We equip one beverage laboratory's sites, where staff still sample sealed one-litre cartons by hand.
We need a glazed carton aliquoting robot cell that pierces each carton, draws a sample and puts it into a well plate.

1. Volume: 20 cells a year, made to order. This is a premium product: uptime counts for more than price.
2. One loading fills one 96-well plate, one full carton (90 x 58 x 194 mm) per well, up to 80 µl each, unattended within an eight-hour shift.
3. Cartons come in crates of twenty, 435 x 345 mm and 316 mm high, 23 kg each. One person sets them down 450 to 750 mm above the floor. The surface carries 1500 N.
4. Plates and tip racks have the ANSI/SLAS footprint, 127.76 x 85.48 mm. Each carton gets a fresh tip, and whatever pierces is cleaned with ethanol between cartons.
5. Space: 2100 mm wide, 1200 mm deep, 2200 mm high, with 1000 mm of aisle in front. Empty mass is at most 400 kg.
6. Later tools of up to 10 kg will approach work from any side. The tool face is ISO 9409-1-50-4-M6. The robot's foot takes four M8 on a 170 mm circle, to suit our other stands.
7. Supply: one 230 V, 50 Hz, 10 A outlet, AS/NZS 3112.
8. Opening the guard or pressing a stop halts all motion, and nothing held may drop. Restart needs a reset from outside. Teaching with the guard open is limited to 250 mm/s.
9. Our technicians must be able to replace every wearing part on site, including those inside the robot, with hand tools and catalogue parts. We won't depend on one robot maker.
10. Indoors, 15 to 35 °C, with drink spills and ethanol.
11. The maker is a special-machinery builder with machining, sheet-metal, welding, plastics, printing, painting and electronics shops, and subcontractors for casting, forging, moulding, gears and surface treatment.

## Design

All sizes are in millimetres.

**1. What 96 cartons ask for**
- Four crates hold 80 cartons, so I need five. They weigh 5 x 23 = 115 kg, or about 1130 N on the deck.
- A shift gives five minutes a carton. One arm can pierce, wash, sample and dispense in turn.
- Later tools must approach from any side with 10 kg. That rules out a gantry with only three slides, so the robot has six axes.

**2. Five crates round one arm**
- Two crates stand in a lane on the left, two on the right and one in the middle at the front. The arm takes the sixth place. The stations stand along the right wall.
- The arm stands 150 behind the cell's middle. At the middle itself, its 236 square foot would reach y = -118 and overlap the middle crate, which ends at -115.5.
- The farthest well is 1037 from the base axis. Links of 607 and 568, with a wrist step of 125, reach it.
- The deck is 550 high. The stand's top is 265 above it, which puts the tips at 895 and the carton caps at 894, so the arm works at nearly one height.

**3. Doors that uncover the middle crate**
- One swing door would need about 1.8 m of aisle. Two sliding doors would always cover part of the middle crate, which straddles the centre line.
- Two swing doors need 812 in front of the shut handles. Open at 90°, they lift off their hinge pins, which are 24 long. A plain roof edge would stop them after 6, so it is notched 26 high at both front corners.

**4. A frame that can be wiped**
- Slotted aluminium profile would hold spilled drink in its grooves. I use welded 304 tube, mostly 50 x 50 x 2, with folded sheet.
- Take all 1500 N at the middle of one cross beam, 866 long: 1500 x 866 / 4 = 325 N m. Over a section modulus of about 5900 mm³ that is 55 MPa.
- The arm's four M10 bolts pass through two beams, with sleeves that keep the tubes from crushing. Two columns, one under the front of the 100 wide spine and one under the rear long beam, carry load to the floor and are tied by a diagonal brace.
- Welding distorts the pedestal, so its top is milled, tapped and reamed afterwards.
- Panes are 5 thick polycarbonate. The rear one is 10, because the shoulder's cap passes 34 from it.

**5. An arm that technicians can open**
- A complete bought arm would be quicker to fit, but it ties repairs to its maker. I build the arm from catalogue reducers, frameless motors, brakes and drives.
- All six joints share one construction in three sizes: large at base and shoulder, medium at the elbow, small at the wrist.
- A planetary gear with 5 arcminutes of backlash would move the pipette 1.3 at the far end of the tip rack, 903 away. Its 4 wide end must enter a 5 wide tip, so I choose strain wave gears, 100:1, with hollow shafts.

| Joints | Motor | Continuous / peak | Brake at output |
|---|---|---|---|
| Base, shoulder | 4.3 N m | 279 / 433 N m | 500 N m |
| Elbow | 2.3 N m | 140 / 204 N m | 200 N m |
| Wrist, three | 0.5 N m | 32 / 65 N m | 60 N m |

- Shoulder at full stretch: 10 kg x 9.81 x 1.34 m = 131 N m. The links add about 145 N m on estimated masses. That makes about 276 against 279 N m.
- Elbow with the forearm level: 10 x 9.81 x 0.733 = 72 N m, plus about 50 for the links, against 140.
- First wrist axis: 10 x 9.81 x 0.165 = 16 N m for the load, against 32.
- The reducer's crossed roller bearing carries each output. A ball bearing steadies the rotor's rear.

**6. Housings at 20 to 60 a year**
- Milling T-shaped housings from solid would turn most of the bar into chips, and die-casting tools would never pay. They are sand-cast in A356 round one core, with 4.5 walls, and only ends, seats and holes are machined.
- Hubs are turned from 7075 and hard anodised, because a seal runs on them. Caps and bands are printed in PA12.
- Links join by a spigot, a clocking pin and radial screws. At the shoulder, 433 N m on a radius of about 0.07 m puts roughly 300 N on each of 20 M4.

**7. Piercer and pipette on one bracket**
- A tool changer would add two changes per carton. Instead the piercer hangs 79 from the pipette's nose and 27 below it.
- A fitted tip reaches 26 below the piercer. With the tip 14 deep in a carton, the piercer stays 12 above the next carton's top. The caps are 18 high, so the program must keep the piercer beside them.
- The piston is 2.96 in diameter and moves 16: 110 µl.
- The piercer is 6 diameter 316 bar. Two baths and two sponge wipers clean it. A powered fork pushes a sleeve that strips used tips into a bin.

**8. Power and cables**
- The controller gives 2 kW and the 24 V supply 120 W. That leaves 180 W of the outlet's 2300 W for losses.
- Three loose cores run through the hollow joints from drive to drive. The wrist's cable tube has a bore of only 10, so the tool's own 10 cable runs outside, on saddles along the forearm.
- The arm's 48 V passes two contactors in series. Opening either closes all six brakes. A further relay output cuts the tool's supply.

**Making**
- Tube: sawn, and drilled in jigs where needed. Sheet: laser-cut and folded. Frame: TIG welded.
- Panes: the rear one is sawn and drilled, the others routed. Nests: milled acetal.
- Joint supports, carriers, hubs, base and tool flange: turned, then drilled or milled.
- Bought: gears, motors, bearings, seals, brakes, drives, controller, safety parts, pipette module and ejector.

**Assembly and service**
1. Weld the frame, deck, posts, shelf and roof; hang the doors and fit the feet.
2. Bolt on the pedestal, then fit the control boxes.
3. Build each joint on the bench, then join the arm from the base outward, threading the cores.
4. Fit the tool, mount the arm, load the stations and screw on the panes.
5. To service a joint, remove cap, drive, encoder rings and brake from the back, then part the arm at the hub and remove hub, seal, reducer and rotor from the front. Hand tools do this; the two ball bearings also need a puller. With its brake off, a joint lets the arm drop, so a screw prop, which comes with the cell, must first hold it up from the deck.

**Check against the brief**
- One plate per loading: met in capacity, 100 cartons and 96 tips. Cartons in the middle crate's back rows need the tool to lean 15°. Access to every carton and the bin's room for 96 tips are to be tested.
- Eight-hour shift: to be tested.
- 80 µl: met, 110 µl of piston displacement. The tip can go only 26 deep before the piercer touches the next carton, so cartons must be full.
- Loading height: met, 550 within 450 to 750. Deck load: met at the beams, 55 MPa against a yield of about 205; a point load on the sheet between them is to be tested.
- Plate and rack footprints: the pockets are 128.16 x 85.88. That takes the standard's 0.25 over at the corners, but not the 0.5 allowed between them, so the nests' walls must be set back there. Tool face, four M6 on 50, and foot, four M8 on 170: met.
- Fresh tips: met, 96 for 96 cartons. Cleanliness after washing: to be tested.
- Space: met against 2100 x 1200 x 2200 and 1000 of aisle: 1844 wide over the cord's loop, 1046 deep apart from the lead to the outlet, 1980 high, aisle 812. With both doors at 90°, where they lift off, the cell is 1945 wide. Without the notches in the roof's edge, a door would have to swing up to 884 beyond the cell's side.
- Mass: the budget is 317 kg, and a sum of the pieces comes nearer 343 kg. Both are under 400; to be weighed.
- 10 kg payload: missed at full stretch. With the load's centre 100 beyond the flange, the shoulder needs about 284 N m against 279 continuous. Nearer in it isn't shown: that load asks about 80 + 50 = 130 N m of the elbow's 140, too close on estimated masses, and is to be tested. For the shoulder, the upper arm must be 100 shorter: that takes off 10 x 9.81 x 0.1 = 10 N m and leaves 274, but this rests on estimated masses, so the links must be weighed, and every reach has to be worked out again.
- Any-side approach: limited. With this tool fitted, the flange turns only from -75° to 155°, and the walls and outside cable restrict the other axes. These limits are in software alone. A program fault could send the arm through a pane, and protection from that is missed: a safety-rated monitor must cut the arm's torque at the limits. Its parts and the limits it holds have to be worked out; whether the panes stop what is left is to be tested. Later tools must use the flange's own socket, not the outside cable, and must keep their grip when a stop cuts its power; which sides they then reach has to be worked out.
- Supply: plug and voltage met; whether 180 W covers the fan and all losses at full power is to be tested. The vapour fan named below must share the outlet, so a lower power limit for the controller has to be worked out.
- Stops, reset, brakes and 250 mm/s teaching: provided, to be tested. Only the controller's software holds that speed, so the safety-rated monitor must watch it too. The teach pendant itself is a separate service tool; the cell has its socket and key switch.
- Site repair: every joint comes apart with hand tools; pulling and refitting the pressed bearings on site is to be tested.
- Spills, ethanol and temperature: seal life, pane ageing, the heat of joints and control boxes at 35 °C and ethanol vapour round the electrical parts are to be tested. Protection from igniting that vapour is missed: the boxes above the open baths can spark, so an explosion-proof fan, its flow to be worked out, must draw the vapour outdoors. A switch outside the cell must hold back the cell's mains until the fan has cleared it, and cut them if the fan fails. The model below has neither this fan and its switch, nor the arm's monitor, nor the shorter upper arm, nor the screw prop and floor packers, nor the nests' set-back walls, nor the closer-tied leads or stiffer right pane, and all of them must be in it before release.
- Cost: not costed.
- Uptime: the life of reducers, bearings and twisting cores has to be worked out.
- Tight places: the shoulder passes 34 from the rear pane, which takes about 340 N to push in that far. The tool's leads come within an estimated 6 of the right pane, which is 5 thick and gives that much to a light push, so they must be tied closer or the pane stiffened. The columns stand directly on the floor, so slotted stainless packers come with the cell, for use where the feet raise it.

design.py (build123d, millimetres) builds the pieces and their assembly, and ends with product, the parts list, where each made piece names the folder of its shop programs. Its other words: bodies: what moves as one, the first standing still; joins: how the copies of a body hold; joints: a tree, each at 0 in the pose drawn; stops: copies that meet at the end of a range; couples: gears, screws, belts and cables; cables: drawn only; order: each copy with the way it comes from, and how far; show: about six seconds of the product at work; carries: the load of its use; yearly: how many are made in a year; spec: the ratings, loads, sizes and flows of such a product; drives: what moves each axis; tools: tool points with their payload; unit: two parts of one bought reducer or screw. Part 1 of 6:

FILE: design.py
"""Carton aliquoting cell: a six-axis arm with piercer and pipette in a glazed stainless enclosure."""
import math
from functools import cache
from itertools import accumulate
from types import SimpleNamespace as Sizes

from build123d import *

# ---------------------------------------------------------------- stock and standards
BATH_SHEET, ROOF_SHEET, SHEET, THICK_SHEET = 1.21, 1.9, 2.28, 3.04
GUIDE_PLATE, FLOOR_PLATE, FOOT_PLATE, TOP_STOCK, TOP_PLATE = 4.76, 6.35, 9.53, 9.53, 8.5
PITCH = {3: 0.5, 4: 0.7, 5: 0.8, 6: 1, 8: 1.25, 10: 1.5, 12: 1.75}
CLEAR = {3: 3.4, 4: 4.5, 5: 5.5, 6: 6.6, 8: 9, 10: 11}
HEAD = {3: 5.5, 4: 7, 5: 8.5, 6: 10, 8: 13, 10: 16}  # ISO 4762
KEY = {3: 2.5, 4: 3, 5: 4, 6: 5, 8: 6, 10: 8}
SUNK_HEAD = {3: 6.72, 4: 8.96}  # ISO 10642
LEAD_IN = 0.5
SLIP, SEAM_PLAY, BOND, TIGHT = 0.04, 0.12, 0.05, 0.012  # play of a pilot, a spigot and a bonded seat; grip of a bearing's pressed ring
RIVET_HOLE, RIVET_HEAD, CLINCH_HOLE, SLEEVE_D, DOWEL_GRIP = 7, 8, 6.4, 16, 0.01
GLAND_M, GLAND_H, GLAND_NUT, CLINCH_STUD, CLIP_SCREW, CLIP_AXIS, CLIP_LEGS, LUG_T, EARTH_WASHER = 16, 23, (22, 5), 5, 13, 7.3, 1.6, 0.8, 1
GROMMET = {name: Sizes(hole=hole, bore=inner, od=od, lip=lip) for name, (hole, inner, od, lip) in {
    "Cord": (12, 8, 16, 2), "Cabinet": (16, 12, 21, 2), "Shelf": (44, 36, 52, 2.2), "Tray": (20, 15, 26, 2), "Arm": (20, 15, 26, 2)}.items()}

# ---------------------------------------------------------------- frame and enclosure
WIDTH, DEPTH, HEIGHT = 1800, 1000, 1980
DECK_Z, APRON, ROOF_EDGE = 550, 100, 42
TUBE, RAIL, WALL, TUBE_R = 50, 40, 2, 3
LEG_X, LEG_Y, LEG_Z = 858, 458, 100
FRAME_TOP = DECK_Z - SHEET
BEAM_Z = FRAME_TOP - TUBE / 2
INNER_X, INNER_Y = LEG_X - TUBE / 2, LEG_Y - TUBE / 2
COLUMN_W, FRONT_COLUMN_Y = 100, -384
FLOOR_PLATE_W, FLOOR_PLATE_BACK, FLOOR_PLATE_FRONT, ANCHOR_SLOT = 112, 31, 85, 14
BRACE_Z, BRACE_ANGLE = 50, 27
WEB_LOW, WEB_LIP = 28, 26
FOOT_D, FOOT_M, FOOT_STUD, INSERT_RIM, INSERT_LONG = 62, 12, 135, 6, 35
FRONT_POST_Y, REAR_POST_Y = -436, 465
REAR_FACE = REAR_POST_Y - TUBE / 2  # of the rear posts and their top beam, toward the doors
POST_TOP = HEIGHT - ROOF_SHEET
TOP_BEAM_Z = POST_TOP - TUBE / 2
SIDE_GAP = REAR_FACE - FRONT_POST_Y - TUBE / 2  # between the posts
SIDE_Y = REAR_FACE - SIDE_GAP / 2
PANE, PANE_Z0, PANE_Z1, PANE_HOLE, PANE_WASHER = 5, 558, 1932, 7, 1.5
PANE_X, PANE_Y = LEG_X + TUBE / 2, REAR_POST_Y + TUBE / 2
REAR_THICK = 10  # the widest pane, and the one that the shoulder passes: it gives 0.1 a newton there
SIDE_PANE_FRONT = -452
PANE_SCREW_Z = [600 + 323 * k for k in range(5)]
# The rear pane is screwed on all four sides, through wide holes that let it grow when warm; the roof's rear edge is short to clear it
REAR_SCREW_X, REAR_SCREW_Z, REAR_HOLE, REAR_TOP, ROOF_REAR_EDGE = [286 * k for k in range(-2, 3)], (DECK_Z + 24, 1941), 9, 1956, 22
VENT_Y, VENT_Z, VENT_LONG, VENT_WIDE, VENT_PITCH, VENTS = -78, 824, 170, 8, 16, 5
DOOR_T, DOOR_GAP, DOOR_IN, DOOR_OUT, DOOR_Z0, DOOR_Z1, DOOR_OPEN = 25, 3, 2, 886, 560, 1932, 197
DOOR_BACK = FRONT_POST_Y - TUBE / 2 - DOOR_GAP
DOOR_FRONT = DOOR_BACK - DOOR_T
DOOR_X, DOOR_RAIL = (DOOR_IN + DOOR_OUT) / 2, DOOR_OUT - DOOR_IN - 2 * TUBE
STILE_X = (DOOR_IN + TUBE / 2, DOOR_OUT - TUBE / 2)
RAIL_Z, RAIL_SCREW = (DOOR_Z0 + TUBE / 2, DOOR_Z1 - TUBE / 2), 137
INNER_SCREW_Z = [RAIL_Z[0], PANE_SCREW_Z[1], PANE_SCREW_Z[3], RAIL_Z[1]]
HANDLE_Z, HANDLE_LONG, HANDLE_HOLES = 1240, 176, 150
HINGE_X, HINGE_Y, HINGE_Z, HINGE_D, HINGE_LONG = 893, DOOR_BACK + DOOR_GAP / 2, (637, 1858), 12, 104
HINGE_PIN, ROOF_NOTCH = 24, (16, 36, 26)  # a door that stands at 90 degrees can rise 28, into the notch in the roof's corner, and lifts off
SWITCH_HOLES, SWITCH_H, SWITCH_GAP, MAGNET_T, MAGNET_Z, MAGNET_HOLES = 70, 42, 4, 10, 1890, 20
# Each door shuts on two rubber buffers, behind its top and bottom rail; they give 2.6 at 0.5 m/s, so that nothing strikes the switch
BUFFER_X, BUFFER_D, BUFFER_H, BUFFER_STUD, BUFFER_UP, DOOR_STOP_W, DOOR_STOP_H, DOOR_STOP_FOOT = 70, 20, 15, 18, 28, 30, 40, 34
LIGHT_X, LIGHT_LONG, LIGHT_HOLES, EAR = -160, 1200, 1160, 6  # EAR: what lies under the screws of light and switch
SHELF_X, SHELF_Z, SHELF_LIP, GUSSET = 675, 1513, 22, 68
SHELF_Y = (FRONT_POST_Y - 20, REAR_POST_Y + 20)
TRAY_Z, DUCT_X, DUCT_LEG_TOP = 1415, INNER_X - TUBE / 2, SHELF_Z - 6
TIE_HOLE, TIE_HOLES, TIE_PITCH, TIE_Z, WALL_TIE = 5, 6, 153, 16, (-24, 80)  # for cable ties, along the tray's lip and in its back wall
DUCT_Z, DUCT_GAP = (DECK_Z + 110, SHELF_Z - 60), 17  # open at both ends and toward the pane, so that a plugged cable is laid in
BOX_X0, BOX_X1, BOX_Z = 716, 876, SHELF_Z + SHEET
CONTROLLER_Y, CONTROLLER_H = (-405, -45), 353
CABINET_Y, CABINET_H = (15, 410), 398
BOX_SCREWS = [[(x, y) for x in (745, 810) for y in (y0 + 40, y1 - 40)] for y0, y1 in (CONTROLLER_Y, CABINET_Y)]
SHELF_CABLE_HOLE, TRAY_CABLE_HOLE, EARTH_AT = (757, -15), (858, -395), (836, -34)
ROOF_RUN, ROOF_CLIP_X = (REAR_FACE - 14, POST_TOP - CLIP_AXIS), (90, 345, 600)  # y and z of the tool's cable under the roof
ROOF_STUD_AT = [(x, ROOF_RUN[0] - CLIP_SCREW) for x in ROOF_CLIP_X]
LEAD_D, LEAD_CLIPS = 5, [(750, -20, 0), (750, -300, 0), (600, -392, 90), (300, -392, 90)]  # x, y, turn; the door switch's lead
CONTROLLER_TOP, PLUG_Y, PLUG_RISE, PLUG_TAIL = BOX_Z + CONTROLLER_H, -112, 32, 55  # its sockets are on top, within reach of a hand
# No plug fits another's socket: they differ in thread, and the three of M12 in the place of their key
PLUGS = {name: Sizes(x=x, m=m, d=d, key=key) for name, (x, m, d, key) in {
    "arm": (732, 23, 28, 0), "mains": (765, 17, 22, 0), "torque-off": (792, 12, 15, 0), "bus": (814, 12, 15, 120), "data": (836, 12, 15, 240), "input": (857, 8, 11, 0)}.items()}
CABINET_OUTLETS = {name: (PLUGS[name].x, BOX_Z + z) for name, z in (("mains", 130), ("torque-off", 130), ("bus", 330))}  # x and z in the wall that faces the controller
ARM_IN, ARM_OUT = (760, BOX_Z + 85), (755, BOX_Z + 46)  # the arm's cable goes through the cabinet, by way of the contactors
MODULE = {"contactor": (45, 85, 101), "breaker": (36, 86, 70), "relay": (45, 100, 112), "supply": (40, 125, 113), "terminals": (80, 80, 60)}  # wide, high, deep
RAIL_Y = {"contactor": 80, "breaker": 171, "relay": 214, "supply": 263, "terminals": 329}
CONTACTOR_PITCH = 47
STOP_Y, STOP_Z, STOP_DEEP = -388, 1115, 38
BUTTON_Y, BUTTON_Z, BUTTON_PITCH, BUTTON_DEEP = -394, 965, 42, 28  # reset, start, mode key and pendant socket, behind the front post
CORD_SPOT, CORD_LAND = 18, 1.5  # the pane is thinned for its grommet
CORD_Y, CORD_X, CORD_D, CORD_IN, CLIP_Z = 440, PANE_X + PANE + 6, 8, (380, 1920), (870, 1123, 1376)

# ---------------------------------------------------------------- deck
CRATE_W, CRATE_D, CRATE_RIM, CRATE_HUMP, CRATE_FLOOR, CRATE_BAND = 435, 345, 278, 316, 132, 192
CRATES = [(-613, -161), (-613, 185), (-64, -288), (471, -161), (471, 185)]
CARTON_W, CARTON_D, CARTON_H, CARTON_X, CARTON_Y, CASE_X, PIERCE_X = 90, 58, 194, 92, 60, 98, 22
GUIDE_W, GUIDE_LONG, GUIDE_PLAY, STOP_BAR = 20, 300, 1.5, 420
GUIDES = [(x + side * ((CRATE_W + GUIDE_W) / 2 + GUIDE_PLAY), y) for x, y in CRATES for side in (-1, 1) if x < 0 or side < 0]  # on the right the stand guides
CRATE_STOPS = [(x, y + (CRATE_D + GUIDE_W) / 2) for x, y in (CRATES[1], CRATES[2], CRATES[4])]  # at the end of each lane
STAND_X0, STAND_X1, STAND_Y0, STAND_Y1, STAND_Z = 690, 878, -400, 428, 815
FLARE, FLARE_LONG = 16, 55  # leads a crate past the stand's corner
WASH_X0, WASH_X1, WASH_Y0, WASH_Y1 = 692, 840, -150, 150
KNOB_AT, KNOB_TAB, TRAY_PLAY = (826, -184), 28, 0.8
WASH_PINS = [(x, y) for x in (704, 828) for y in (-140, -15, 140)]
BATH_X, BATH_Y, BATH_W, BATH_LONG, BATH_H, BATH_LIP = (731, 799), -78, 56, 104, 42, 5
WIPER_X, WIPER_Y, WIPER_LONG, WIPER_FOOT, WIPER_RISE, WIPER_WALL = (714, 769), 84, 92, (40, 15), 25, 52
WIPER_SLOPE, WIPER_LEAN, WIPER_Z = 55, 31, STAND_Z + THICK_SHEET + WIPER_FOOT[1]
SLAS_W, SLAS_D, WELL_PITCH = 127.76, 85.48, 9  # ANSI/SLAS microplate footprint
NEST_POCKET, NEST_PLAY, NEST_SCREWS, NEST_SEAT, NEST_R = 6, 0.4, 80, 6.5, 4
NEST_RELIEF, NEST_INSET, NEST_LEAD = 6.5, 2, 1.5  # room for a plate's sharpest corner, and the lead-in
# One rack of 96 tips serves one plate. The piercer hangs before the rack while the nose takes a tip.
PLATE_NEST = Sizes(at=(766, -340), w=140, d=98, high=53, holds=(SLAS_W, SLAS_D), pockets=(0,), open_ends=True)
RACK_NEST = Sizes(at=(762, 256), w=142, d=112, high=22, holds=(SLAS_W, SLAS_D), pockets=(0,), open_ends=False)
RACK_W, RACK_D, RACK_H, RACK_FOOT, WAFER_H, USED_COLUMNS = 124, 82, 38, 7, 12, 5  # the tips of the left columns are used up
LID_DEEP, LID_WALL, LID_TAPER, LID_GAP, LID_TAB = 30, 1.2, 3, 0.5, (26, 15)
BIN_X, BIN_Y, BIN_W, BIN_D = 766, 389, 120, 44

# ---------------------------------------------------------------- arm
ARM_X, ARM_Y, ARM_Z = -81, 150, 863  # the shoulder's cap sweeps a radius of 306 and clears the rear pane by 34
PEDESTAL_D, PEDESTAL_WALL, PEDESTAL_FOOT, PEDESTAL_BOLTS = 152.4, 3, 236, 93
SEAT_PILOT, SEAT_CLAMPS, BASE_DOWEL, BASE_DOWEL_DEEP = 129.5, [(-45, 0), (45, 0)], 8, 10
DOWEL_ANGLE, DOWEL_SLOT = 45, 2  # one dowel locates the base; the other stands in a slot so much longer than wide, and only clocks it
CROSS_X = (-LEG_X, -500, 465, LEG_X)
SHOULDER_H, UPPER_ARM, FOREARM, SHOULDER_SIDE, ELBOW_SIDE, FLANGE_DROP = 176.5, 607, 568, 193, 127, 108
HEADING, UPPER_ANGLE, FORE_ANGLE = -60.5, 115, -8
BASE_D, BASE_RIM, BASE_BORE, BASE_BOLTS, BASE_SCALLOP = 204, 12, 130, 170, 26
SOCKET_ANGLE, SOCKET_Z, SOCKET_FLAT, SOCKET_SPOT = 135, 30, 79, 28
BAND_T, SEAM_GAP, CAST_WALL, CAP_WALL, CAP_GAP, CAP_TAPE, CORE_STOCK = 1.2, 0.6, 4.5, 2.5, 1, 1.5, 2
OUTPUT_Z, HUB_PILOT, HUB_FLANGE, HUB_BACK = -3, -5, -2, -9.5
SEAL_W, SEAL_FLOOR, SEAL_GRIP, SEAL_LIP, SEAL_LEAD = 5, -7.5, 0.2, 0.3, (0.7, 2)  # a lip seal in the housing's mouth runs on the hub's hard skirt
REAR_PLAY = 1  # between rear bearing and brake: the bearing finds its place in the support, whatever the reducer's length
TUBE_TIGHT, CLIP_PLAY = 0.02, 0.1  # the tube bearing's seat is N7, and a spiral ring in a DIN 472 groove shuts it
BOARD_T, BOARD_GAP, SOCKET_H, STUD_D, STUD_H, STUD_HEX, STUD_ANGLES = 1.6, 15, 8, 6, 6.5, 7, (55, 180, 305)  # drive and cap fit one way only
BOARD_PIN, BOARD_PIN_LONG, BOARD_PIN_HOLE, BOARD_PIN_SLOT = 2, 6, 2.1, 2.2  # two pins centre the drive, by a hole and a slot
RING_HUB, RING_LIP, RING_GAP, SET_SCREW, KEY_HOLE, KEY_ANGLE = 5, 0.8, 0.5, 4, 12, 150  # encoder rings, and the way to their set screws
PIN_D, PIN_LONG, PIN_Z, PIN_SLOT, PIN_ANGLE = 3, 8, 3, (3.1, 5), 195  # a pin clocks each seam and each support
TUBE_GRIP, TUBE_STOP, TUBE_LEAD, BOSS_WALL = 0.03, 1.5, 0.3, 3  # the cable tube is pressed against a shoulder in the hub's boss
FLAT_PLAY = 0.24  # across the flats that drive a brake's disc
# At the elbow the necks flare into their barrels: so many degrees round them, and so far along them toward the output and the cap.
ELBOW_FLARE, ELBOW_ROOM_FLARE = Sizes(wrap=85, front=63, back=74), Sizes(wrap=78, front=55, back=66)
KNEE_FLARE, KNEE_ROOM_FLARE = Sizes(wrap=78, front=52, back=None), Sizes(wrap=78, front=44, back=None)  # no back: it runs round the dome
FLARE_SINK, RIM_FULL = 0.1, 0.25  # a flare ends so far under the barrel's skin; the wall behind the cap's seat is cast so much on the full side
HEAVY_CORE, LIGHT_CORE, SIGNAL_D, BRAKE_LEAD, BEND = 3.8, 2.8, 3.2, 2, 3.1  # 6 and 2.5 mm2; BEND: radius in diameters

# A seam: a spigot in a neck, clocked by a pin in a slot and held by radial countersunk screws, all under a blue band.
LARGE_SEAM = Sizes(name="Large", d=150, bore=138, band=11, screws=20, m=4, long=10, wall=6.5)
ELBOW_SEAM = Sizes(name="Elbow", d=118, bore=106, band=11, screws=16, m=4, long=10, wall=6.5)
FORE_SEAM = Sizes(name="Forearm", d=100, bore=88, band=11, screws=16, m=4, long=10, wall=6.5)
WRIST_SEAM = Sizes(name="Wrist", d=89, bore=81, band=9, screws=8, m=3, long=8, wall=5.5)


def circle_of(pcd, count, start=0):
    return [(pcd / 2 * math.cos(a), pcd / 2 * math.sin(a)) for a in (math.radians(start + 360 * k / count) for k in range(count))]


def joint_size(**given):
    """A joint along z: the seam at 0, the cap toward -z, the neck along +x, rounded into the barrel by blend or, without one, flared. Its inside is."""
    j = Sizes(**given)
    j.end = -j.centre - j.back
    j.mouth = j.gear.od + 1
    j.seat = OUTPUT_Z - j.gear.out_z
    j.shoulder = j.seat - j.support_flange
    j.input = OUTPUT_Z + 1 - j.gear.long
    j.stack = j.input - 4 - j.motor.stack  # rear face of the laminations
    j.wall_front = j.stack - j.motor.ends - 3
    j.wall_back = j.wall_front - j.bearing[2] - REAR_PLAY
    j.brake_back = j.wall_back - j.brake.t
    j.carrier_end = j.brake_back - RING_GAP - RING_HUB
    j.tube_end = j.carrier_end - RING_LIP - RING_GAP - RING_HUB
    j.board = j.brake_back - BOARD_GAP
    j.board_r = j.support / 2 - 1
    j.skirt = (j.support + j.brake.od) / 2
    j.studs = [circle_of(j.skirt, 1, angle)[0] for angle in STUD_ANGLES]
    j.board_pins = circle_of(j.skirt, 2, PIN_ANGLE)
    j.catch = j.board - BOARD_T - STUD_H
    j.tube = j.tube_bearing[0]
    j.tube_bore = j.tube - 2 * j.tube_wall
    j.tube_front = j.seam.band - TUBE_STOP
    j.tube_seat = j.input - j.clip.edge - j.clip.slot  # front face of the tube bearing
    j.web_face = OUTPUT_Z + j.web
    j.slant = math.degrees(math.atan((j.cap[1] - j.cap[0]) / j.d))
    j.rim = j.end + sum(j.cap) / 2  # where the cap's slanted seam crosses the axis
    return j


LARGE = joint_size(
    name="Large", seam=LARGE_SEAM, d=154, centre=94, neck=99, back=106, cap=(20, 85), finger=(22, 4.5), blend=6, ring=12, web=6,
    gear=Sizes(size=32, od=147, flange=11, pcd=132, m=5, screw=25, body=115, depth=32.5, out_z=25, long=65.5, bore=36, shaft=44,
               out_d=97, out_pcd=72, out_m=5, out_screw=12, in_d=54, in_pcd=45, in_m=4, torque=(178, 281, 433), grams=(3060, 900, 400)),
    motor=Sizes(od=115, stack=25, ends=6.5, gap_d=87, bore=72, rim=2.8, torque=4.3, rpm=2000, amps=22, grams=(549, 370, 367)),
    brake=Sizes(od=104, t=20, pcd=90, m=4, screw=25, disc=82, torque=5, grams=(640, 70)),
    support=122, support_flange=6, carrier=31, carrier_bore=22, flats=28, bearing=(30, 42, 7), tube_bearing=(20, 32, 7), tube_wall=1.5,
    clip=Sizes(groove=33.7, slot=1.3, edge=2.6, wall=2.4), seal=(140, 150),
    lead_r=45, lead_hole=13, phase=3.2, cores=(HEAVY_CORE, HEAVY_CORE), rated=279, peak=433, speed=120)
ELBOW = joint_size(
    name="Elbow", seam=ELBOW_SEAM, d=122, centre=64, neck=75, back=99, cap=(23, 75), finger=(15.5, 2.7), blend=None, ring=10, web=5,
    gear=Sizes(size=25, od=115, flange=9, pcd=102, m=4, screw=20, body=90, depth=27.5, out_z=21, long=55.5, bore=29, shaft=35,
               out_d=76, out_pcd=57, out_m=4, out_screw=10, in_d=42, in_pcd=35.5, in_m=3, torque=(87, 140, 204), grams=(1428, 420, 200)),
    motor=Sizes(od=85, stack=23, ends=5.5, gap_d=63, bore=51, rim=2.2, torque=2.3, rpm=3000, amps=18, grams=(360, 145, 190)),
    brake=Sizes(od=80, t=19, pcd=71, m=3, screw=25, disc=60, torque=2, grams=(355, 40)),
    support=94, support_flange=5, carrier=31, carrier_bore=19, flats=23.4, bearing=(25, 37, 7), tube_bearing=(17, 26, 5), tube_wall=1.5,
    clip=Sizes(groove=27.2, slot=1.3, edge=1.8, wall=2.2), seal=(108, 118),
    lead_r=33, lead_hole=13, phase=2.8, cores=(HEAVY_CORE, LIGHT_CORE), rated=140, peak=204, speed=180)
WRIST = joint_size(
    name="Wrist", seam=WRIST_SEAM, d=92, centre=58, neck=67, back=100, cap=(22, 68), finger=(15.5, 2.7), blend=7, ring=8, web=4,
    gear=Sizes(size=17, od=84, flange=7, pcd=74, m=3, screw=16, body=64, depth=28.5, out_z=20, long=56.5, bore=19, shaft=24,
               out_d=54, out_pcd=40, out_m=3, out_screw=8, in_d=32, in_pcd=25.5, in_m=3, torque=(31, 51, 70), grams=(680, 200, 120)),
    motor=Sizes(od=60, stack=10, ends=4.5, gap_d=43, bore=33, rim=1.8, torque=0.5, rpm=3000, amps=5.5, grams=(68, 70, 54)),
    brake=Sizes(od=54, t=15, pcd=47, m=3, screw=20, disc=36, torque=0.6, grams=(140, 16)),
    support=68, support_flange=4, carrier=16, carrier_bore=13, flats=16, bearing=(17, 26, 5), tube_bearing=(12, 18, 4), tube_wall=1,
    clip=Sizes(groove=19, slot=1.1, edge=1.5, wall=1.9), seal=(78, 88),
    lead_r=22, lead_hole=9, phase=1.8, cores=(LIGHT_CORE, LIGHT_CORE), rated=32, peak=65, speed=180)
SIZE = {1: LARGE, 2: LARGE, 3: ELBOW, 4: WRIST, 5: WRIST, 6: WRIST}
RATIO, GEAR_SCREWS, ROTOR_SCREWS, BRAKE_ANGLE = 100, 12, 6, 60
BASE_H, FLANGE_LONG = SHOULDER_H - LARGE.centre, FLANGE_DROP - WRIST.centre
KNEE_CENTRE, KNEE_NECK = ELBOW_SIDE - ELBOW.centre, 74
UPPER_TUBE = Sizes(long=UPPER_ARM - LARGE.neck - ELBOW.neck, seams=(LARGE_SEAM, ELBOW_SEAM), waist=(0.55, 122))
FORE_TUBE = Sizes(long=FOREARM - KNEE_NECK - WRIST.neck, seams=(FORE_SEAM, WRIST_SEAM), waist=(0.55, 88))
STRAP_Z, STRAP_W, STRAP_TIE, DRESS_D, ARM_CABLE_D = (28, 383), 44, 5, 10, 13
ISO_PCD, ISO_PILOT, ISO_FACE, ISO_DOWEL = 50, 31.5, 63, 6  # ISO 9409-1-50-4-M6
FLANGE_ROOM, FLANGE_FLOOR, FLANGE_BORE, FLANGE_SEAM, TOOL_SOCKET_Z = 68, 30, 24, 27, 19
IO_D, IO_T, IO_PLUG, IO_SCREWS = 50, 6, 8, [(-18, 0), (18, 0)]  # the tool socket's supply
LOOP_R, LOOP_BEND, LOOP_CLAMP, LOOP_FOOT = 27, 12.5, 8, 1.2  # the trunk's slack lies in a flat loop round the flange's room, and is clamped at its end

# ---------------------------------------------------------------- tool: origin on the flange face, z up
ADAPTER_T, BRACKET_T = 8, 4.76
TOOL_PILOT, TOOL_PILOT_LONG, TOOL_DOWEL = 20, 4, 18  # centre and clock the bracket
BRACKET_Z = -ADAPTER_T - BRACKET_T
UPRIGHT_Y = -85  # its front face
BRACKET_X0, BRACKET_X1, BRACKET_BACK, UPRIGHT_X1 = -37, 30, 30, 16
CHEEK_X, CHEEK_FRONT, CHEEK_BACK, CHEEK_TOP = BRACKET_X0 - BRACKET_T, -123, -68, 134  # CHEEK_X: its outer face
CHEEK_KNEE, CHEEK_STEP, CHEEK_POINT, CHEEK_HEEL = 28, (-104, 58), (-62, -42), (-10, -14)  # its front edge slants back from the knee to the point, and steps back under the latch
PIERCER_AT, PIERCER_D, PIERCER_LONG, PIERCER_POINT = (-14, -28), 6, 93, 12  # it hangs outside the rack even when the nose is over the eighth row
CHUCK_W, CHUCK_D, CHUCK_H, CHUCK_HOLES, CHUCK_SCREW_Z, CHUCK_NOSE = 24, 16, 36, 16, (-14, -24), (12, 7)
CHUCK_SINK, CHUCK_FLUTE = 0.2, 12  # the chuck's screws are sunk under the adapter, and a flute in its back lets a flange screw pass
SENSOR_AT, SENSOR_SLANT, SENSOR_W, SENSOR_LONG, SENSOR_BACK, SENSOR_FRONT = (-40, -29), 10, 15, 38, 14, 7  # SENSOR_AT: y and z of the middle of its seam
SENSOR_NOSE, SENSOR_PITCH, SENSOR_HOLE_Z, SENSOR_PLUG_Z, SENSOR_PLUG_LEAN, SENSOR_TAIL = (18, 17), 24, -3.5, 6.5, 18, 26  # nose M18, holes 24 apart
PIPETTE_AT, PIPETTE_D, NOSE_Z, PIPETTE_SEAT, PIPETTE_TOP = (-4, -106), 26, -79, 52, 140
STROKE, EJECT, FORK_Z, FORK_T, PIPETTE_MOTOR_Z = 16, 8, 43, THICK_SHEET, 112
TIP_LONG, TIP_SEAT, TIP_PROUD = 62, 9, 14  # tips hang by their collars
CENTRING_Z, CENTRING_CORD, CENTRING_GROOVE = (56, 120), 2.5, (30.5, 3.3)  # two O-rings, squeezed by a tenth, centre the pipette
HOLDER_X0, HOLDER_X1, HOLDER_FRONT, HOLDER_Z0, HOLDER_Z1 = -26, 13, -123, 30, 125
HOLDER_FOOT_X = BRACKET_X0 + 0.4
HOLDER_SCREWS = [(x, z) for x in (-19, 6) for z in (62, 112)]
SLIDE_T, SLIDE_PLATE, SLIDE_FRONT, SLIDE_BACK, SLIDE_Z0, SLIDE_Z1 = 21, 8, -107, -72, 4, 132
SLIDE_AT, SLIDE_SCREW_Z, SLIDE_GRIP, SLIDE_LOCK_Z, SLIDE_LEAD_Z = (CHEEK_X - 10, -93), (70, 120), 15.5, 46, 100
FORK_WAY = (-118.5, -88, FORK_Z - EJECT, FORK_Z + FORK_T + 1)  # y and z of the fork's passage through cheek and holder
ROD_D, ROD_TOP, SLIDE_RODS = 5, 126, [(SLIDE_AT[0], SLIDE_AT[1] + side * 6.5) for side in (-1, 1)]  # 62 of each stay in their guides
LATCH_Y, LATCH_Z = -115, (80, 92)
HOOK_Y, HOOK_Z, HOOK, COLLAR_D, CAP_PAD = -99, 115, 2.5, 29, 0.8  # hook and latch lie on a line through the pipette's axis
HEAD_X0, HEAD_X1, HEAD_Z0, HEAD_Z1, HEAD_DEEP, HEAD_BOSS = -58, 10, 155, 207, 24.5, 6
TOOL_BOARD_W, TOOL_BOARD_H, TOOL_BOARD_R, TOOL_BOARD_HOLES, TOOL_BOARD_GAP = 62, 46, 2, (54, 38), 5
TOOL_PLUGS, LEAD_Z = {"supply": (23, 3), "sensor": (-23, 7), "ejector": (-23, -7), "pipette": (15, -15)}, 12
PIPETTE_LEAD = -12  # where it leaves the cover


# ================================================================ features
CUT = Mode.SUBTRACT


def block(x0, x1, y0, y1, z0, z1, mode=Mode.ADD):
    with Locations(((x0 + x1) / 2, (y0 + y1) / 2, (z0 + z1) / 2)):
        Box(abs(x1 - x0), abs(y1 - y0), abs(z1 - z0), mode=mode)


def rod(d, z0, z1, at=((0, 0),), mode=Mode.ADD):
    """Cylinders along the z of each place."""
    with Locations(*at), Locations((0, 0, (z0 + z1) / 2)):
        Cylinder(d / 2, abs(z1 - z0), mode=mode)


def bore(d, z0, z1, at=((0, 0),)):
    rod(d, z0, z1, at, CUT)


def blind_thread(m, z, depth, at):
    """Tapped holes from z toward -z, with the tap drill's run-out."""
    bore(m, z, z - depth, at)
    bore(m - PITCH[m], z, z - depth - 2 * PITCH[m], at)


def turn(profile, mode=Mode.ADD):
    """Revolves the points (r, z) about z."""
    with BuildSketch(Plane.XZ) as section:
        Polygon(*profile, align=None)
    revolve(section.sketch, Axis.Z, mode=mode)


def prism(plane, points, thick, radius=0, mode=Mode.ADD):
    with BuildSketch(plane) as outline:
        Polygon(*points, align=None)
        if radius:
            fillet(outline.vertices(), radius)
    extrude(outline.sketch, thick, dir=plane.z_dir, mode=mode)


def corners(x0, x1, y0, y1):
    return [(x0, y0), (x1, y0), (x1, y1), (x0, y1)]


def slab(x0, x1, y0, y1, z0, z1, radius, mode=Mode.ADD):
    prism(Plane.XY.offset(z0), corners(x0, x1, y0, y1), z1 - z0, radius, mode)


def fold(plane, a, b, t, angle, leg=0):
    """Bends the sheet on plane along its edge a to b (metal on the left), inner radius t. Gives the leg's plane: origin at b, y outward."""
    a, b = plane.from_local_coords(a), plane.from_local_coords(b)
    edge = Plane(b, x_dir=a - b, z_dir=plane.z_dir)
    lift = 2 * t if angle > 0 else -t
    with BuildSketch(Plane(b, x_dir=edge.x_dir, z_dir=-edge.y_dir)) as section:
        Rectangle((a - b).length, t, align=Align.MIN)
    revolve(section.sketch, Axis(b + edge.z_dir * lift, edge.x_dir * math.copysign(1, angle)), abs(angle))
    bent = Plane(edge.location * Pos(0, 0, lift) * Rot(angle, 0, 0) * Pos(0, 0, -lift))
    if leg:
        prism(bent, corners(0, (a - b).length, 0, leg), t)
    return bent


def box_tube(w, h, z0, z1, wall=WALL):
    with BuildSketch(Plane.XY.offset(z0)) as section:
        RectangleRounded(w, h, TUBE_R)
        RectangleRounded(w - 2 * wall, h - 2 * wall, TUBE_R - wall, mode=CUT)
    extrude(section.sketch, z1 - z0)


def facing(point, way):
    """A place whose z points that way."""
    return Plane(point, z_dir=way).location


def radial(r, z, angle):
    """A place on a cylinder, z outward."""
    return Rot(0, 0, angle) * Pos(r, 0, z) * Rot(0, 90, 0)


FLIP = Rot(180, 0, 0)
ALONG_X, ALONG_Y = Plane.YZ.location, Rot(-90, 0, 0)  # for tubes, which are drawn along z
LEFT, RIGHT, FRONT, REAR, DOWN, UP = (-1, 0, 0), (1, 0, 0), (0, -1, 0), (0, 1, 0), (0, 0, -1), (0, 0, 1)


# ================================================================ standard parts
def socket(across, top, deep):
    with BuildSketch(Plane.XY.offset(top)) as key:
        RegularPolygon(across / 2, 6, major_radius=False)
    extrude(key.sketch, -deep, mode=CUT)


@cache
def make_cap_screw(m, long):
    with BuildPart() as screw:
        turn([(0, m), (HEAD[m] / 2 - 0.3, m), (HEAD[m] / 2, m - 0.3), (HEAD[m] / 2, 0), (m / 2, 0), (m / 2, -long), (0, -long)])
        socket(KEY[m], m, m / 2)
    return screw.part


@cache
def make_sunk_screw(m, long):
    with BuildPart() as screw:
        turn([(0, 0), (SUNK_HEAD[m] / 2, 0), (m / 2, (m - SUNK_HEAD[m]) / 2), (m / 2, -long), (0, -long)])
        socket(KEY[m] - 0.5, 0, m / 3)
    return screw.part


def make_pane_screw(long):
    with BuildPart() as screw:
        turn([(0, 2.75), (1.9, 2.75), (3.3, 2.1), (4.3, 1.1), (4.75, 0.4), (4.75, 0), (2.5, 0), (2.5, -long), (0, -long)])
        socket(3, 2.75, 1.8)
    return screw.part


def make_ring(inner, outer, high):
    with BuildPart() as ring:
        turn(corners(inner / 2, outer / 2, 0, high))
    return ring.part


def make_nut(m, across, high):
    with BuildPart() as nut:
        with BuildSketch():
            RegularPolygon(across / 2, 6, major_radius=False)
            Circle(m / 2, mode=CUT)
        extrude(amount=high)
    return nut.part


def make_set_screw():
    with BuildPart() as screw:
        turn([(0, 0), (1.5, 0), (1.5, 0.4 - SET_SCREW), (1.1, -SET_SCREW), (0, -SET_SCREW)])
        socket(1.5, 0, 1.5)
    return screw.part


def make_snap_stud():
    """A socket passes over its head onto the hexagon."""
    with BuildPart() as stud:
        with BuildSketch():
            RegularPolygon(STUD_HEX / 2, 6, major_radius=False)
        extrude(amount=2.5)
        turn([(0, -5), (1.5, -5), (1.5, 2), (2.2, 2), (2.2, STUD_H - 0.8), (STUD_D / 2, STUD_H), (STUD_D / 2, STUD_H + 1), (1.8, STUD_H + 4), (0, STUD_H + 4)])
    return stud.part


def make_rivet_nut():
    """Drawn before it is set, without its knurl"""
    with BuildPart() as nut:
        r = RIVET_HOLE / 2
        turn([(2.8, 0), (RIVET_HEAD / 2, 0), (r, r - RIVET_HEAD / 2), (r, -9), (r - 0.4, -9.4), (2.5, -9.4), (2.5, -3.5), (2.8, -3.5)])
    return nut.part


def make_clinch_nut():
    with BuildPart() as nut:
        turn([(2.5, -0.9), (CLINCH_HOLE / 2, -0.9), (CLINCH_HOLE / 2, 0), (4.35, 0), (4.35, 2), (2.5, 2)])
    return nut.part


def make_clinch_stud():
    with BuildPart() as stud:
        turn([(0, 0), (2.5, 0), (2.5, 11.4), (1.9, 12), (0, 12)])
    return stud.part


def make_grommet(size, panel):
    """The panel's outer face on z = 0."""
    r, rim, inner, back = size.hole / 2, size.od / 2, size.bore / 2, -panel - size.lip
    with BuildPart() as grommet:
        turn([(inner, size.lip), (rim - 0.8, size.lip), (rim, size.lip - 0.8), (rim, 0), (r, 0), (r, -panel), (rim, -panel), (rim, back + 0.8), (rim - 0.8, back), (inner, back)])
    return grommet.part


def make_gland():
    """Body, seal and dome nut as one"""
    with BuildPart() as gland:
        turn([(0, -7), (GLAND_M / 2, -7), (GLAND_M / 2, 0), (9.1, 0), (9.1, 17), (8.2, 20.5), (6.2, GLAND_H), (0, GLAND_H)])
        for z, high in ((1, 4.5), (6.5, 8.2)):
            with BuildSketch(Plane.XY.offset(z)):
                RegularPolygon(9.5, 6, major_radius=False)
            extrude(amount=high)
        bore(DRESS_D + 0.2, -7, GLAND_H)
    return gland.part


def make_p_clip():
    """The cable along y, the screw toward +x; band and lining as one"""
    loop = [facing((0, 0, CLIP_AXIS), REAR)]
    with BuildPart() as clip:
        slab(-1, CLIP_SCREW + 6, -6, 6, 0, CLIP_LEGS, 3)
        rod(2 * CLIP_AXIS - 0.2, -7.2, 7.2, loop)
        bore(DRESS_D + 0.2, -7.2, 7.2, loop)
        bore(5.3, 0, CLIP_LEGS, [(CLIP_SCREW, 0)])
    return clip.part


def make_ring_terminal():
    """The wire leaves along +x."""
    barrel = [facing((0, 0, 2), RIGHT)]
    with BuildPart() as lug:
        rod(9.5, 0, LUG_T)
        block(0, 8, -1.7, 1.7, 0, LUG_T)
        rod(4.9, 7.3, 17.8, barrel)
        bore(3.6, 11, 17.8, barrel)
        bore(5.3, 0, LUG_T)
    return lug.part


def make_lock_nut(m, across, high, over):
    with BuildPart() as nut:
        add(make_nut(m, across, high))
        turn([(m / 2, high), (0.47 * across, high), (0.4 * across, over), (m / 2, over)])
    return nut.part


def make_o_ring(inner, cord):
    with BuildPart() as ring:
        Torus((inner + cord) / 2, cord / 2)
    return ring.part


def make_spacer(long):
    return make_ring(3.2, 6, long)


@cache
def make_dowel(d, long):
    with BuildPart() as dowel:
        rod(d, 0, long)
        chamfer(dowel.edges().filter_by(GeomType.CIRCLE), d / 10)
    return dowel.part


def ball_row(size, play, mode):
    d, outer, wide = size
    with Locations((0, 0, wide / 2)):
        Torus((d + outer) / 4, 0.15 * (outer - d) - play, mode=mode)


def make_inner_ring(size):
    d, outer, wide = size
    with BuildPart() as ring:
        turn(corners(d / 2, d / 2 + 0.16 * (outer - d), 0, wide))
        ball_row(size, 0, CUT)
    return ring.part


def make_outer_ring(size):
    """With its balls and shields."""
    d, outer, wide = size
    land = (outer - 0.3 * (outer - d)) / 2
    with BuildPart() as ring:
        inside = (d + 0.32 * (outer - d)) / 2 + 0.05
        turn([(outer / 2, 0), (outer / 2, wide), (land, wide), (land, wide - 0.3), (inside, wide - 0.3), (inside, 0.3), (land, 0.3), (land, 0)])
        ball_row(size, 0.05, Mode.ADD)
    return ring.part


# ================================================================ frame
def make_leg():
    with BuildPart() as leg:
        box_tube(TUBE, TUBE, LEG_Z, FRAME_TOP)
    return leg.part


def make_long_beam():
    with BuildPart() as beam:
        box_tube(TUBE, TUBE, -INNER_X, INNER_X)
    return beam.part


def make_cross_beam():
    with BuildPart() as beam:
        box_tube(TUBE, TUBE, -INNER_Y, INNER_Y)
    return beam.part


def pedestal_holes(x):
    """Bolt places on a beam that runs along y."""
    return [facing((x, -TUBE / 2, ARM_Y + side * PEDESTAL_BOLTS), FRONT) for side in (-1, 1)]


def make_pedestal_beam():
    with BuildPart() as beam:
        box_tube(TUBE, TUBE, -INNER_Y, INNER_Y)
        bore(SLEEVE_D, 0, -TUBE, pedestal_holes(0))
    return beam.part


def make_spine():
    with BuildPart() as beam:
        box_tube(COLUMN_W, TUBE, -INNER_Y, INNER_Y)
        bore(SLEEVE_D, 0, -TUBE, pedestal_holes(ARM_X + PEDESTAL_BOLTS))
    return beam.part


def make_crush_sleeve():
    with BuildPart() as sleeve:
        turn(corners(CLEAR[10] / 2, SLEEVE_D / 2, 0, TUBE))
    return sleeve.part


def make_column():
    with BuildPart() as column:
        box_tube(COLUMN_W, TUBE, FLOOR_PLATE, FRAME_TOP - TUBE)
    return column.part


def make_side_rail():
    with BuildPart() as rail:
        box_tube(RAIL, RAIL, -INNER_Y, INNER_Y)
    return rail.part


BRACE_LONG = (INNER_Y - FRONT_COLUMN_Y - TUBE / 2) / math.cos(math.radians(BRACE_ANGLE))


def make_brace():
    with BuildPart() as brace:
        box_tube(RAIL, RAIL, -RAIL, BRACE_LONG + RAIL)
        split(bisect_by=Plane(Rot(-BRACE_ANGLE, 0, 0)), keep=Keep.TOP)
        split(bisect_by=Plane(Pos(0, 0, BRACE_LONG) * Rot(-BRACE_ANGLE, 0, 0)), keep=Keep.BOTTOM)
    return brace.part


def make_floor_plate():
    with BuildPart() as plate:
        with BuildSketch():
            Polygon(*corners(-FLOOR_PLATE_W / 2, FLOOR_PLATE_W / 2, -FLOOR_PLATE_FRONT, FLOOR_PLATE_BACK), align=None)
            fillet(vertices(), 6)
            with Locations((0, -FLOOR_PLATE_FRONT)):
                SlotCenterToCenter(50, ANCHOR_SLOT, rotation=90, mode=CUT)
            Circle(5, mode=CUT)  # drains the column
        extrude(amount=FLOOR_PLATE)
    return plate.part


def make_right_web():
    low, high = Vector(COLUMN_W / 2, WEB_LOW), Vector(INNER_X, LEG_Z + 6)
    inset = (high - low).normalized() * 8
    with BuildPart() as web:
        prism(Plane.XZ, [low, high, (INNER_X, FRAME_TOP - TUBE), (COLUMN_W / 2, FRAME_TOP - TUBE)], SHEET)
        fold(Plane.XZ, low + inset, high - inset, SHEET, 90, WEB_LIP)
    return web.part


def make_left_web():
    with BuildPart() as web:
        add(make_right_web())
        mirror(about=Plane.YZ, mode=Mode.REPLACE)
    return web.part


def pan(t, high, rear):
    """A sheet of the cell's plan with its top at z = 0 and four edges folded down; the long ones close the corners."""
    plane, outline = Plane.XY.offset(-t), corners(-WIDTH / 2 + 2 * t, WIDTH / 2 - 2 * t, -DEPTH / 2 + 2 * t, DEPTH / 2 - 2 * t)
    prism(plane, outline, t)
    for k, (a, edge) in enumerate(zip(outline, (high, high, rear, high))):
        b, lap = outline[(k + 1) % 4], t - 0.5 if k % 2 else 2 * t
        prism(fold(plane, a, b, t, -90), corners(-lap, math.dist(a, b) + lap, 0, edge - 2 * t), t)


PEDESTAL_HOLES = corners(-PEDESTAL_BOLTS, PEDESTAL_BOLTS, -PEDESTAL_BOLTS, PEDESTAL_BOLTS)


def make_deck():
    with BuildPart() as deck:
        pan(SHEET, APRON, APRON)
        bore(CLEAR[10] + 1, 0, -SHEET, [(ARM_X + x, ARM_Y + y) for x, y in PEDESTAL_HOLES])
    return deck.part


def make_roof():
    with BuildPart() as roof:
        pan(ROOF_SHEET, ROOF_EDGE, ROOF_REAR_EDGE)
        bore(CLINCH_STUD, 0, -ROOF_SHEET, ROOF_STUD_AT)
        wide, deep, high = ROOF_NOTCH
        for side in (-1, 1):  # way for a door that is lifted off
            block(side * (WIDTH / 2 - wide), side * (WIDTH / 2 + 1), -DEPTH / 2 - 1, deep - DEPTH / 2, -ROOF_EDGE - 1, high - ROOF_EDGE, CUT)
    return roof.part


def make_foot():
    with BuildPart() as foot:
        turn([(0, 0), (FOOT_D / 2, 0), (FOOT_D / 2, 3), (10, 9), (FOOT_M / 2, 12), (FOOT_M / 2, FOOT_STUD), (0, FOOT_STUD)])
        with BuildSketch(Plane.XY.offset(9)):
            RegularPolygon(7, 6, major_radius=False)
        extrude(amount=9)
    return foot.part


def make_foot_insert():
    """Ribs 0.4 proud grip the tube; they are left off"""
    inside = TUBE / 2 - WALL
    with BuildPart() as insert:
        slab(-TUBE / 2, TUBE / 2, -TUBE / 2, TUBE / 2, -INSERT_RIM, 0, TUBE_R)
        slab(-inside, inside, -inside, inside, 0, INSERT_LONG - INSERT_RIM, TUBE_R)
        bore(FOOT_M, -INSERT_RIM, INSERT_LONG)
    return insert.part


# ================================================================ enclosure
def wall_holes(way, out, heights):
    """Places on the middle of a tube's face."""
    return [facing(Vector(way) * out + Vector(0, 0, z), way) for z in heights]


def rivet_holes(places):
    bore(RIVET_HOLE, 0, -WALL, places)
    with Locations(*places):
        Cone(RIVET_HOLE / 2, RIVET_HEAD / 2, (RIVET_HEAD - RIVET_HOLE) / 2, align=(Align.CENTER, Align.CENTER, Align.MAX), mode=CUT)


def make_front_post():
    with BuildPart() as post:
        box_tube(TUBE, TUBE, DECK_Z, POST_TOP)
        rivet_holes(wall_holes(RIGHT, TUBE / 2, PANE_SCREW_Z))
    return post.part


def make_rear_post():
    with BuildPart() as post:
        box_tube(TUBE, TUBE, DECK_Z, POST_TOP)
        rivet_holes(wall_holes(RIGHT, TUBE / 2, PANE_SCREW_Z) + wall_holes(REAR, TUBE / 2, PANE_SCREW_Z))
    return post.part


def make_front_top_beam():
    with BuildPart() as beam:
        box_tube(TUBE, TUBE, -INNER_X, INNER_X)
        rivet_holes(wall_holes(FRONT, TUBE / 2, (-SWITCH_HOLES / 2, SWITCH_HOLES / 2)))
    return beam.part


def rear_pane_holes(out, drop):
    """On a tube that runs along x behind the crates, drop below its middle."""
    return [facing((out, -drop, x), RIGHT) for x in REAR_SCREW_X]


TOP_BEAM_HOLES = wall_holes(LEFT, TUBE / 2, (LIGHT_X - LIGHT_HOLES / 2, LIGHT_X + LIGHT_HOLES / 2)) + rear_pane_holes(TUBE / 2, TOP_BEAM_Z - REAR_SCREW_Z[1])
PANE_RAIL_HOLES = rear_pane_holes(RAIL / 2, DECK_Z + RAIL / 2 - REAR_SCREW_Z[0])


def make_rear_top_beam():
    with BuildPart() as beam:
        box_tube(TUBE, TUBE, -INNER_X, INNER_X)
        rivet_holes(TOP_BEAM_HOLES)
    return beam.part


def make_pane_rail():
    with BuildPart() as rail:
        box_tube(RAIL, RAIL, -INNER_X, INNER_X)
        rivet_holes(PANE_RAIL_HOLES)
    return rail.part


def make_side_top_beam():
    with BuildPart() as beam:
        box_tube(TUBE, TUBE, -SIDE_GAP / 2, SIDE_GAP / 2)
    return beam.part

def make_cable_duct():
    """An angle on the rear post: y up, z toward the doors."""
    t, (z0, z1) = SHEET, DUCT_Z
    with BuildPart() as duct:
        prism(Plane.XY, corners(2 * t - TUBE, 0, z0, z1), t)
        leg = fold(Plane.XY, (2 * t - TUBE, z1), (2 * t - TUBE, z0), t, -90)
        long, wide = DUCT_LEG_TOP - z0, TUBE - TUBE_R - DUCT_GAP - 2 * t
        prism(leg, [(0, 0), (z1 - z0, 0), (z1 - z0, t), (long, t), (long, wide), (0, wide)], t)
    return duct.part


def make_shelf():
    t, plane, (y0, y1), x0 = SHEET, Plane.XY.offset(SHELF_Z), SHELF_Y, SHELF_X + 2 * SHEET
    y0, y1, back, near, far = y0 + 2 * t, y1 - 2 * t, PANE_X - TUBE_R, SIDE_Y - SIDE_GAP / 2, REAR_FACE
    long = INNER_X - x0
    with BuildPart() as shelf:
        prism(plane, [(x0, y0), (INNER_X, y0), (INNER_X, near), (back, near), (back, far), (INNER_X, far), (INNER_X, y1), (x0, y1)], t)
        fold(plane, (x0, y1), (x0, y0), t, 90, SHELF_LIP - 2 * t)
        prism(fold(plane, (x0, y0), (INNER_X, y0), t, 90), [(0, 0), (long, 0), (long, SHELF_LIP - 2 * t), (0, GUSSET)], t)
        prism(fold(plane, (INNER_X, y1), (x0, y1), t, 90), [(0, 0), (long, 0), (long, GUSSET), (0, SHELF_LIP - 2 * t)], t)
        bore(CLEAR[6], SHELF_Z, BOX_Z, BOX_SCREWS[0] + BOX_SCREWS[1])
        bore(GROMMET["Shelf"].hole, SHELF_Z, BOX_Z, [SHELF_CABLE_HOLE])
        bore(CLINCH_STUD, SHELF_Z, BOX_Z, [EARTH_AT])
    return shelf.part


def make_cable_tray():
    t, plane, half = SHEET, Plane.XY, SIDE_GAP / 2
    x0, x1 = INNER_X + TUBE_R + 2 * t, PANE_X - TUBE_R - 2 * t
    with BuildPart() as tray:
        prism(plane, corners(x0, x1, -half, half), t)
        fold(plane, (x1, -half), (x1, half), t, 90, SHELF_Z - TRAY_Z - 2 * t)
        fold(plane, (x0, half), (x0, -half), t, 90, SHELF_LIP - 2 * t)
        bore(TIE_HOLE, 0, -t, [facing((x0 - 2 * t, (k - (TIE_HOLES - 1) / 2) * TIE_PITCH, TIE_Z), LEFT) for k in range(TIE_HOLES)] + [facing((x1 + 2 * t, *WALL_TIE), RIGHT)])
        bore(GROMMET["Tray"].hole, 0, t, [(TRAY_CABLE_HOLE[0], TRAY_CABLE_HOLE[1] - SIDE_Y)])
    return tray.part


# Panes are drawn flat: x across, y the height above the floor.
DOOR_SCREWS = [(STILE_X[1], z) for z in PANE_SCREW_Z] + [(STILE_X[0], z) for z in INNER_SCREW_Z] + [(DOOR_X + x, z) for x in (-RAIL_SCREW, RAIL_SCREW) for z in RAIL_Z]
HANDLE_SCREWS = [(STILE_X[0], HANDLE_Z + side * HANDLE_HOLES / 2) for side in (-1, 1)]
SIDE_SCREWS = [(y, z) for y in (FRONT_POST_Y, REAR_POST_Y) for z in PANE_SCREW_Z]
REAR_SCREWS = [(x, z) for x in (-LEG_X, LEG_X) for z in PANE_SCREW_Z] + [(x, z) for z in REAR_SCREW_Z for x in REAR_SCREW_X]
VENT_PLACES = [(VENT_Y, VENT_Z + k * VENT_PITCH) for k in range(VENTS)]
DOOR_PANE = (DOOR_IN + 2, DOOR_OUT - 2, DOOR_Z0 + 2, DOOR_Z1 - 2)
SIDE_PANE = (SIDE_PANE_FRONT, PANE_Y, PANE_Z0, PANE_Z1)
REAR_PANE = (-PANE_X, PANE_X, PANE_Z0, REAR_TOP)
PANE_R, STOP_HOLE, CORD_HOLE = 5, 22.5, GROMMET["Cord"].hole
BUTTONS, BUTTON_HALF = [(0, (1.5 - k) * BUTTON_PITCH) for k in range(4)], 2 * BUTTON_PITCH
BUTTON_HOLES = [(STOP_Y, STOP_Z)] + [(BUTTON_Y, BUTTON_Z + z) for y, z in BUTTONS]


def make_door_pane():
    with BuildPart() as pane:
        slab(*DOOR_PANE, 0, PANE, PANE_R)
        bore(PANE_HOLE, 0, PANE, DOOR_SCREWS + HANDLE_SCREWS)
    return pane.part


def make_left_pane():
    with BuildPart() as pane:
        slab(*SIDE_PANE, 0, PANE, PANE_R)
        bore(PANE_HOLE, 0, PANE, SIDE_SCREWS)
    return pane.part


def make_right_pane():
    with BuildPart() as pane:
        add(make_left_pane())
        with BuildSketch():  # vents for the ethanol vapour
            with Locations(*VENT_PLACES):
                SlotOverall(VENT_LONG, VENT_WIDE)
        extrude(amount=PANE, mode=CUT)
        bore(STOP_HOLE, 0, PANE, BUTTON_HOLES)
        bore(CORD_HOLE, 0, PANE, [CORD_IN])
        bore(CORD_SPOT, CORD_LAND, PANE, [CORD_IN])
    return pane.part


def make_rear_pane():
    with BuildPart() as pane:
        block(*REAR_PANE, 0, REAR_THICK)
        bore(REAR_HOLE, 0, REAR_THICK, REAR_SCREWS)
    return pane.part


MAGNET_SCREW_Z = (MAGNET_Z - MAGNET_HOLES - 20, MAGNET_Z - 20)


def make_hinge_stile():
    with BuildPart() as stile:
        box_tube(TUBE, DOOR_T, DOOR_Z0, DOOR_Z1)
        rivet_holes(wall_holes(FRONT, DOOR_T / 2, PANE_SCREW_Z))
    return stile.part


def make_handle_stile():
    with BuildPart() as stile:
        box_tube(TUBE, DOOR_T, DOOR_Z0, DOOR_Z1)
        rivet_holes(wall_holes(FRONT, DOOR_T / 2, INNER_SCREW_Z + [z for x, z in HANDLE_SCREWS]))
        rivet_holes(wall_holes(REAR, DOOR_T / 2, MAGNET_SCREW_Z))
    return stile.part


def make_stile_cap():
    w, d = TUBE / 2 - WALL - 0.1, DOOR_T / 2 - WALL - 0.1
    with BuildPart() as cap:
        slab(-w, w, -d, d, 0, ROOF_SHEET, TUBE_R - WALL)
    return cap.part


def make_door_rail():
    with BuildPart() as rail:
        box_tube(DOOR_T, TUBE, -DOOR_RAIL / 2, DOOR_RAIL / 2)
        rivet_holes(wall_holes(LEFT, DOOR_T / 2, (-RAIL_SCREW, RAIL_SCREW)))
    return rail.part


def hinge_half(hand, up):
    """One barrel with its leaf toward the middle of the cell."""
    rod(HINGE_D, 0, up * HINGE_LONG / 2)
    block(0, -hand * 36, -DOOR_GAP / 2, DOOR_GAP / 2, up * 4, up * (HINGE_LONG / 2 - 2))


def make_hinge_pin(hand):
    with BuildPart() as half:
        hinge_half(hand, -1)
        rod(7, 0, HINGE_PIN)
    return half.part


def make_hinge_eye(hand):
    with BuildPart() as half:
        hinge_half(hand, 1)
        bore(7.1, 0, HINGE_PIN + 2)
    return half.part


def make_handle():
    half, inner = HANDLE_LONG / 2, HANDLE_HOLES / 2 - 13
    with BuildPart() as handle:
        prism(Plane.YZ.offset(-13), [(-half, 0), (-inner, 0), (-inner, 18), (12 - inner, 32), (inner - 12, 32), (inner, 18), (inner, 0), (half, 0),
                                    (half, 20), (half - 28, 48), (28 - half, 48), (-half, 20)], 26)
        fillet([e for e in handle.edges().filter_by(Axis.X) if e.center().Z > 1], 12)
        fillet([e for e in handle.edges() if abs(e.center().X) > 12.9 and e.center().Z > 1], 4)
        feet = [(0, side * HANDLE_HOLES / 2) for side in (-1, 1)]
        bore(CLEAR[5], 0, 10, feet)
        bore(10, 10, 48, feet)
    return handle.part


def make_door_switch():
    """Two coded sensors with holding magnets, under the front top beam."""
    with BuildPart() as switch:
        slab(-48, 48, -TUBE / 2 - DOOR_GAP + MAGNET_T + SWITCH_GAP, 10, -SWITCH_H, 0, 3)
        holes = [(side * SWITCH_HOLES / 2, 0) for side in (-1, 1)]
        bore(CLEAR[5], 0, -SWITCH_H, holes)
        bore(10, -EAR, -SWITCH_H, holes)
    return switch.part


def make_door_magnet():
    with BuildPart() as magnet:
        slab(-12, 12, MAGNET_SCREW_Z[0] - 8, MAGNET_Z + 30, 0, MAGNET_T, 3)
        bore(CLEAR[5], 0, MAGNET_T, [(0, z) for z in MAGNET_SCREW_Z])
        bore(10, 5, MAGNET_T, [(0, z) for z in MAGNET_SCREW_Z])
    return magnet.part


def make_door_stop():
    """An angle: the upright lies on z = 0 with its foot along y = 0."""
    t, half = GUIDE_PLATE, DOOR_STOP_W / 2
    with BuildPart() as stop:
        with BuildSketch():
            Polygon(*corners(-half, half, 2 * t, DOOR_STOP_H), align=None)
            fillet(vertices().group_by(Axis.Y)[-1], 6)
            with Locations((0, BUFFER_UP)):
                Circle(CLEAR[6] / 2, mode=CUT)
        extrude(amount=t)
        fold(Plane.XY, (-half, 2 * t), (half, 2 * t), t, 90, DOOR_STOP_FOOT - 2 * t)
    return stop.part


def make_buffer():
    with BuildPart() as buffer:
        turn([(0, -BUFFER_H), (8.4, -BUFFER_H), (BUFFER_D / 2, 0), (BUFFER_D / 2 - 1, 0), (BUFFER_D / 2 - 1, -1.5), (0, -1.5)])
        fillet(buffer.edges().group_by(Axis.Z)[0], 1.2)
    return buffer.part


def make_buffer_stud():
    with BuildPart() as stud:
        turn([(0, -1.5), (BUFFER_D / 2 - 1, -1.5), (BUFFER_D / 2 - 1, 0), (3, 0), (3, BUFFER_STUD - 0.6), (2.4, BUFFER_STUD), (0, BUFFER_STUD)])
    return stud.part


def make_light():
    with BuildPart() as light:
        prism(Plane.YZ.offset(-LIGHT_LONG / 2), corners(-30, 0, -28, 7), LIGHT_LONG, 6)
        holes = [facing((side * LIGHT_HOLES / 2, 0, 0), FRONT) for side in (-1, 1)]
        bore(CLEAR[5], 0, 30, holes)
        bore(10, EAR, 30, holes)
    return light.part


def make_controller():
    (y0, y1), top = CONTROLLER_Y, CONTROLLER_TOP
    with BuildPart() as case:
        slab(BOX_X0, BOX_X1, y0, y1, BOX_Z, top, 4)
        block(BOX_X0 + 18, BOX_X0 + 113, y0 - 4, y0, top - 122, top - 12)  # fan filter with its louvre
        with Locations(*[(BOX_X0 + 65.5, y0 - 4, top - 22 - 9 * k) for k in range(11)]):
            Box(83, 6, 4.5, mode=CUT)
        rod(5, 0, 1, [facing((x, y0 - 4, z), FRONT) for x, z in corners(BOX_X0 + 22, BOX_X0 + 109, top - 118, top - 16)])  # its screws
        rod(8, 0, 2, [facing((BOX_X0, y, top - z), LEFT) for y, z in ((y0 + 14, 42), (y0 + 45, 12), (y0 + 180, 12), (y1 - 45, 12))])
        for plug in PLUGS.values():  # keyed sockets
            rod(plug.d, top, top + 3, [(plug.x, PLUG_Y)])
            rod(plug.m, top, top + 14, [(plug.x, PLUG_Y)])
            with Locations(Pos(plug.x, PLUG_Y, top) * Rot(0, 0, plug.key)):
                block(-1, 1, plug.m / 2 - 3, plug.m / 2 - 1, 10, 14, CUT)
        bore(6, BOX_Z, BOX_Z + 12, BOX_SCREWS[0])
    return case.part


def make_angled_plug(plug):
    """On the controller's top; the cable leaves along +y."""
    r, out = plug.d / 2, [facing((0, 0, PLUG_RISE), REAR)]
    with BuildPart() as body:
        rod(plug.d, 4, 18)
        slab(1 - r, r - 1, 1 - r, r - 1, 18, PLUG_RISE + r - 1, r / 2)
        rod(plug.d - 4, 0, PLUG_TAIL - 12, out)
        rod(plug.d - 7, 0, PLUG_TAIL, out)
        bore(plug.m, 4, 14)
        with Locations(Rot(0, 0, plug.key)):
            block(-0.9, 0.9, plug.m / 2 - 2.9, plug.m / 2 - 1.1, 10.5, 14)  # key
    return body.part


CABINET_TOP, CABINET_DOOR, DIN_Z = BOX_Z + CABINET_H, 14, BOX_Z + 220
CABINET_GLANDS = {"mains": (800, 80), "doors": (790, 135), "light": (790, 345), "tool": (790, 375)}  # in its top
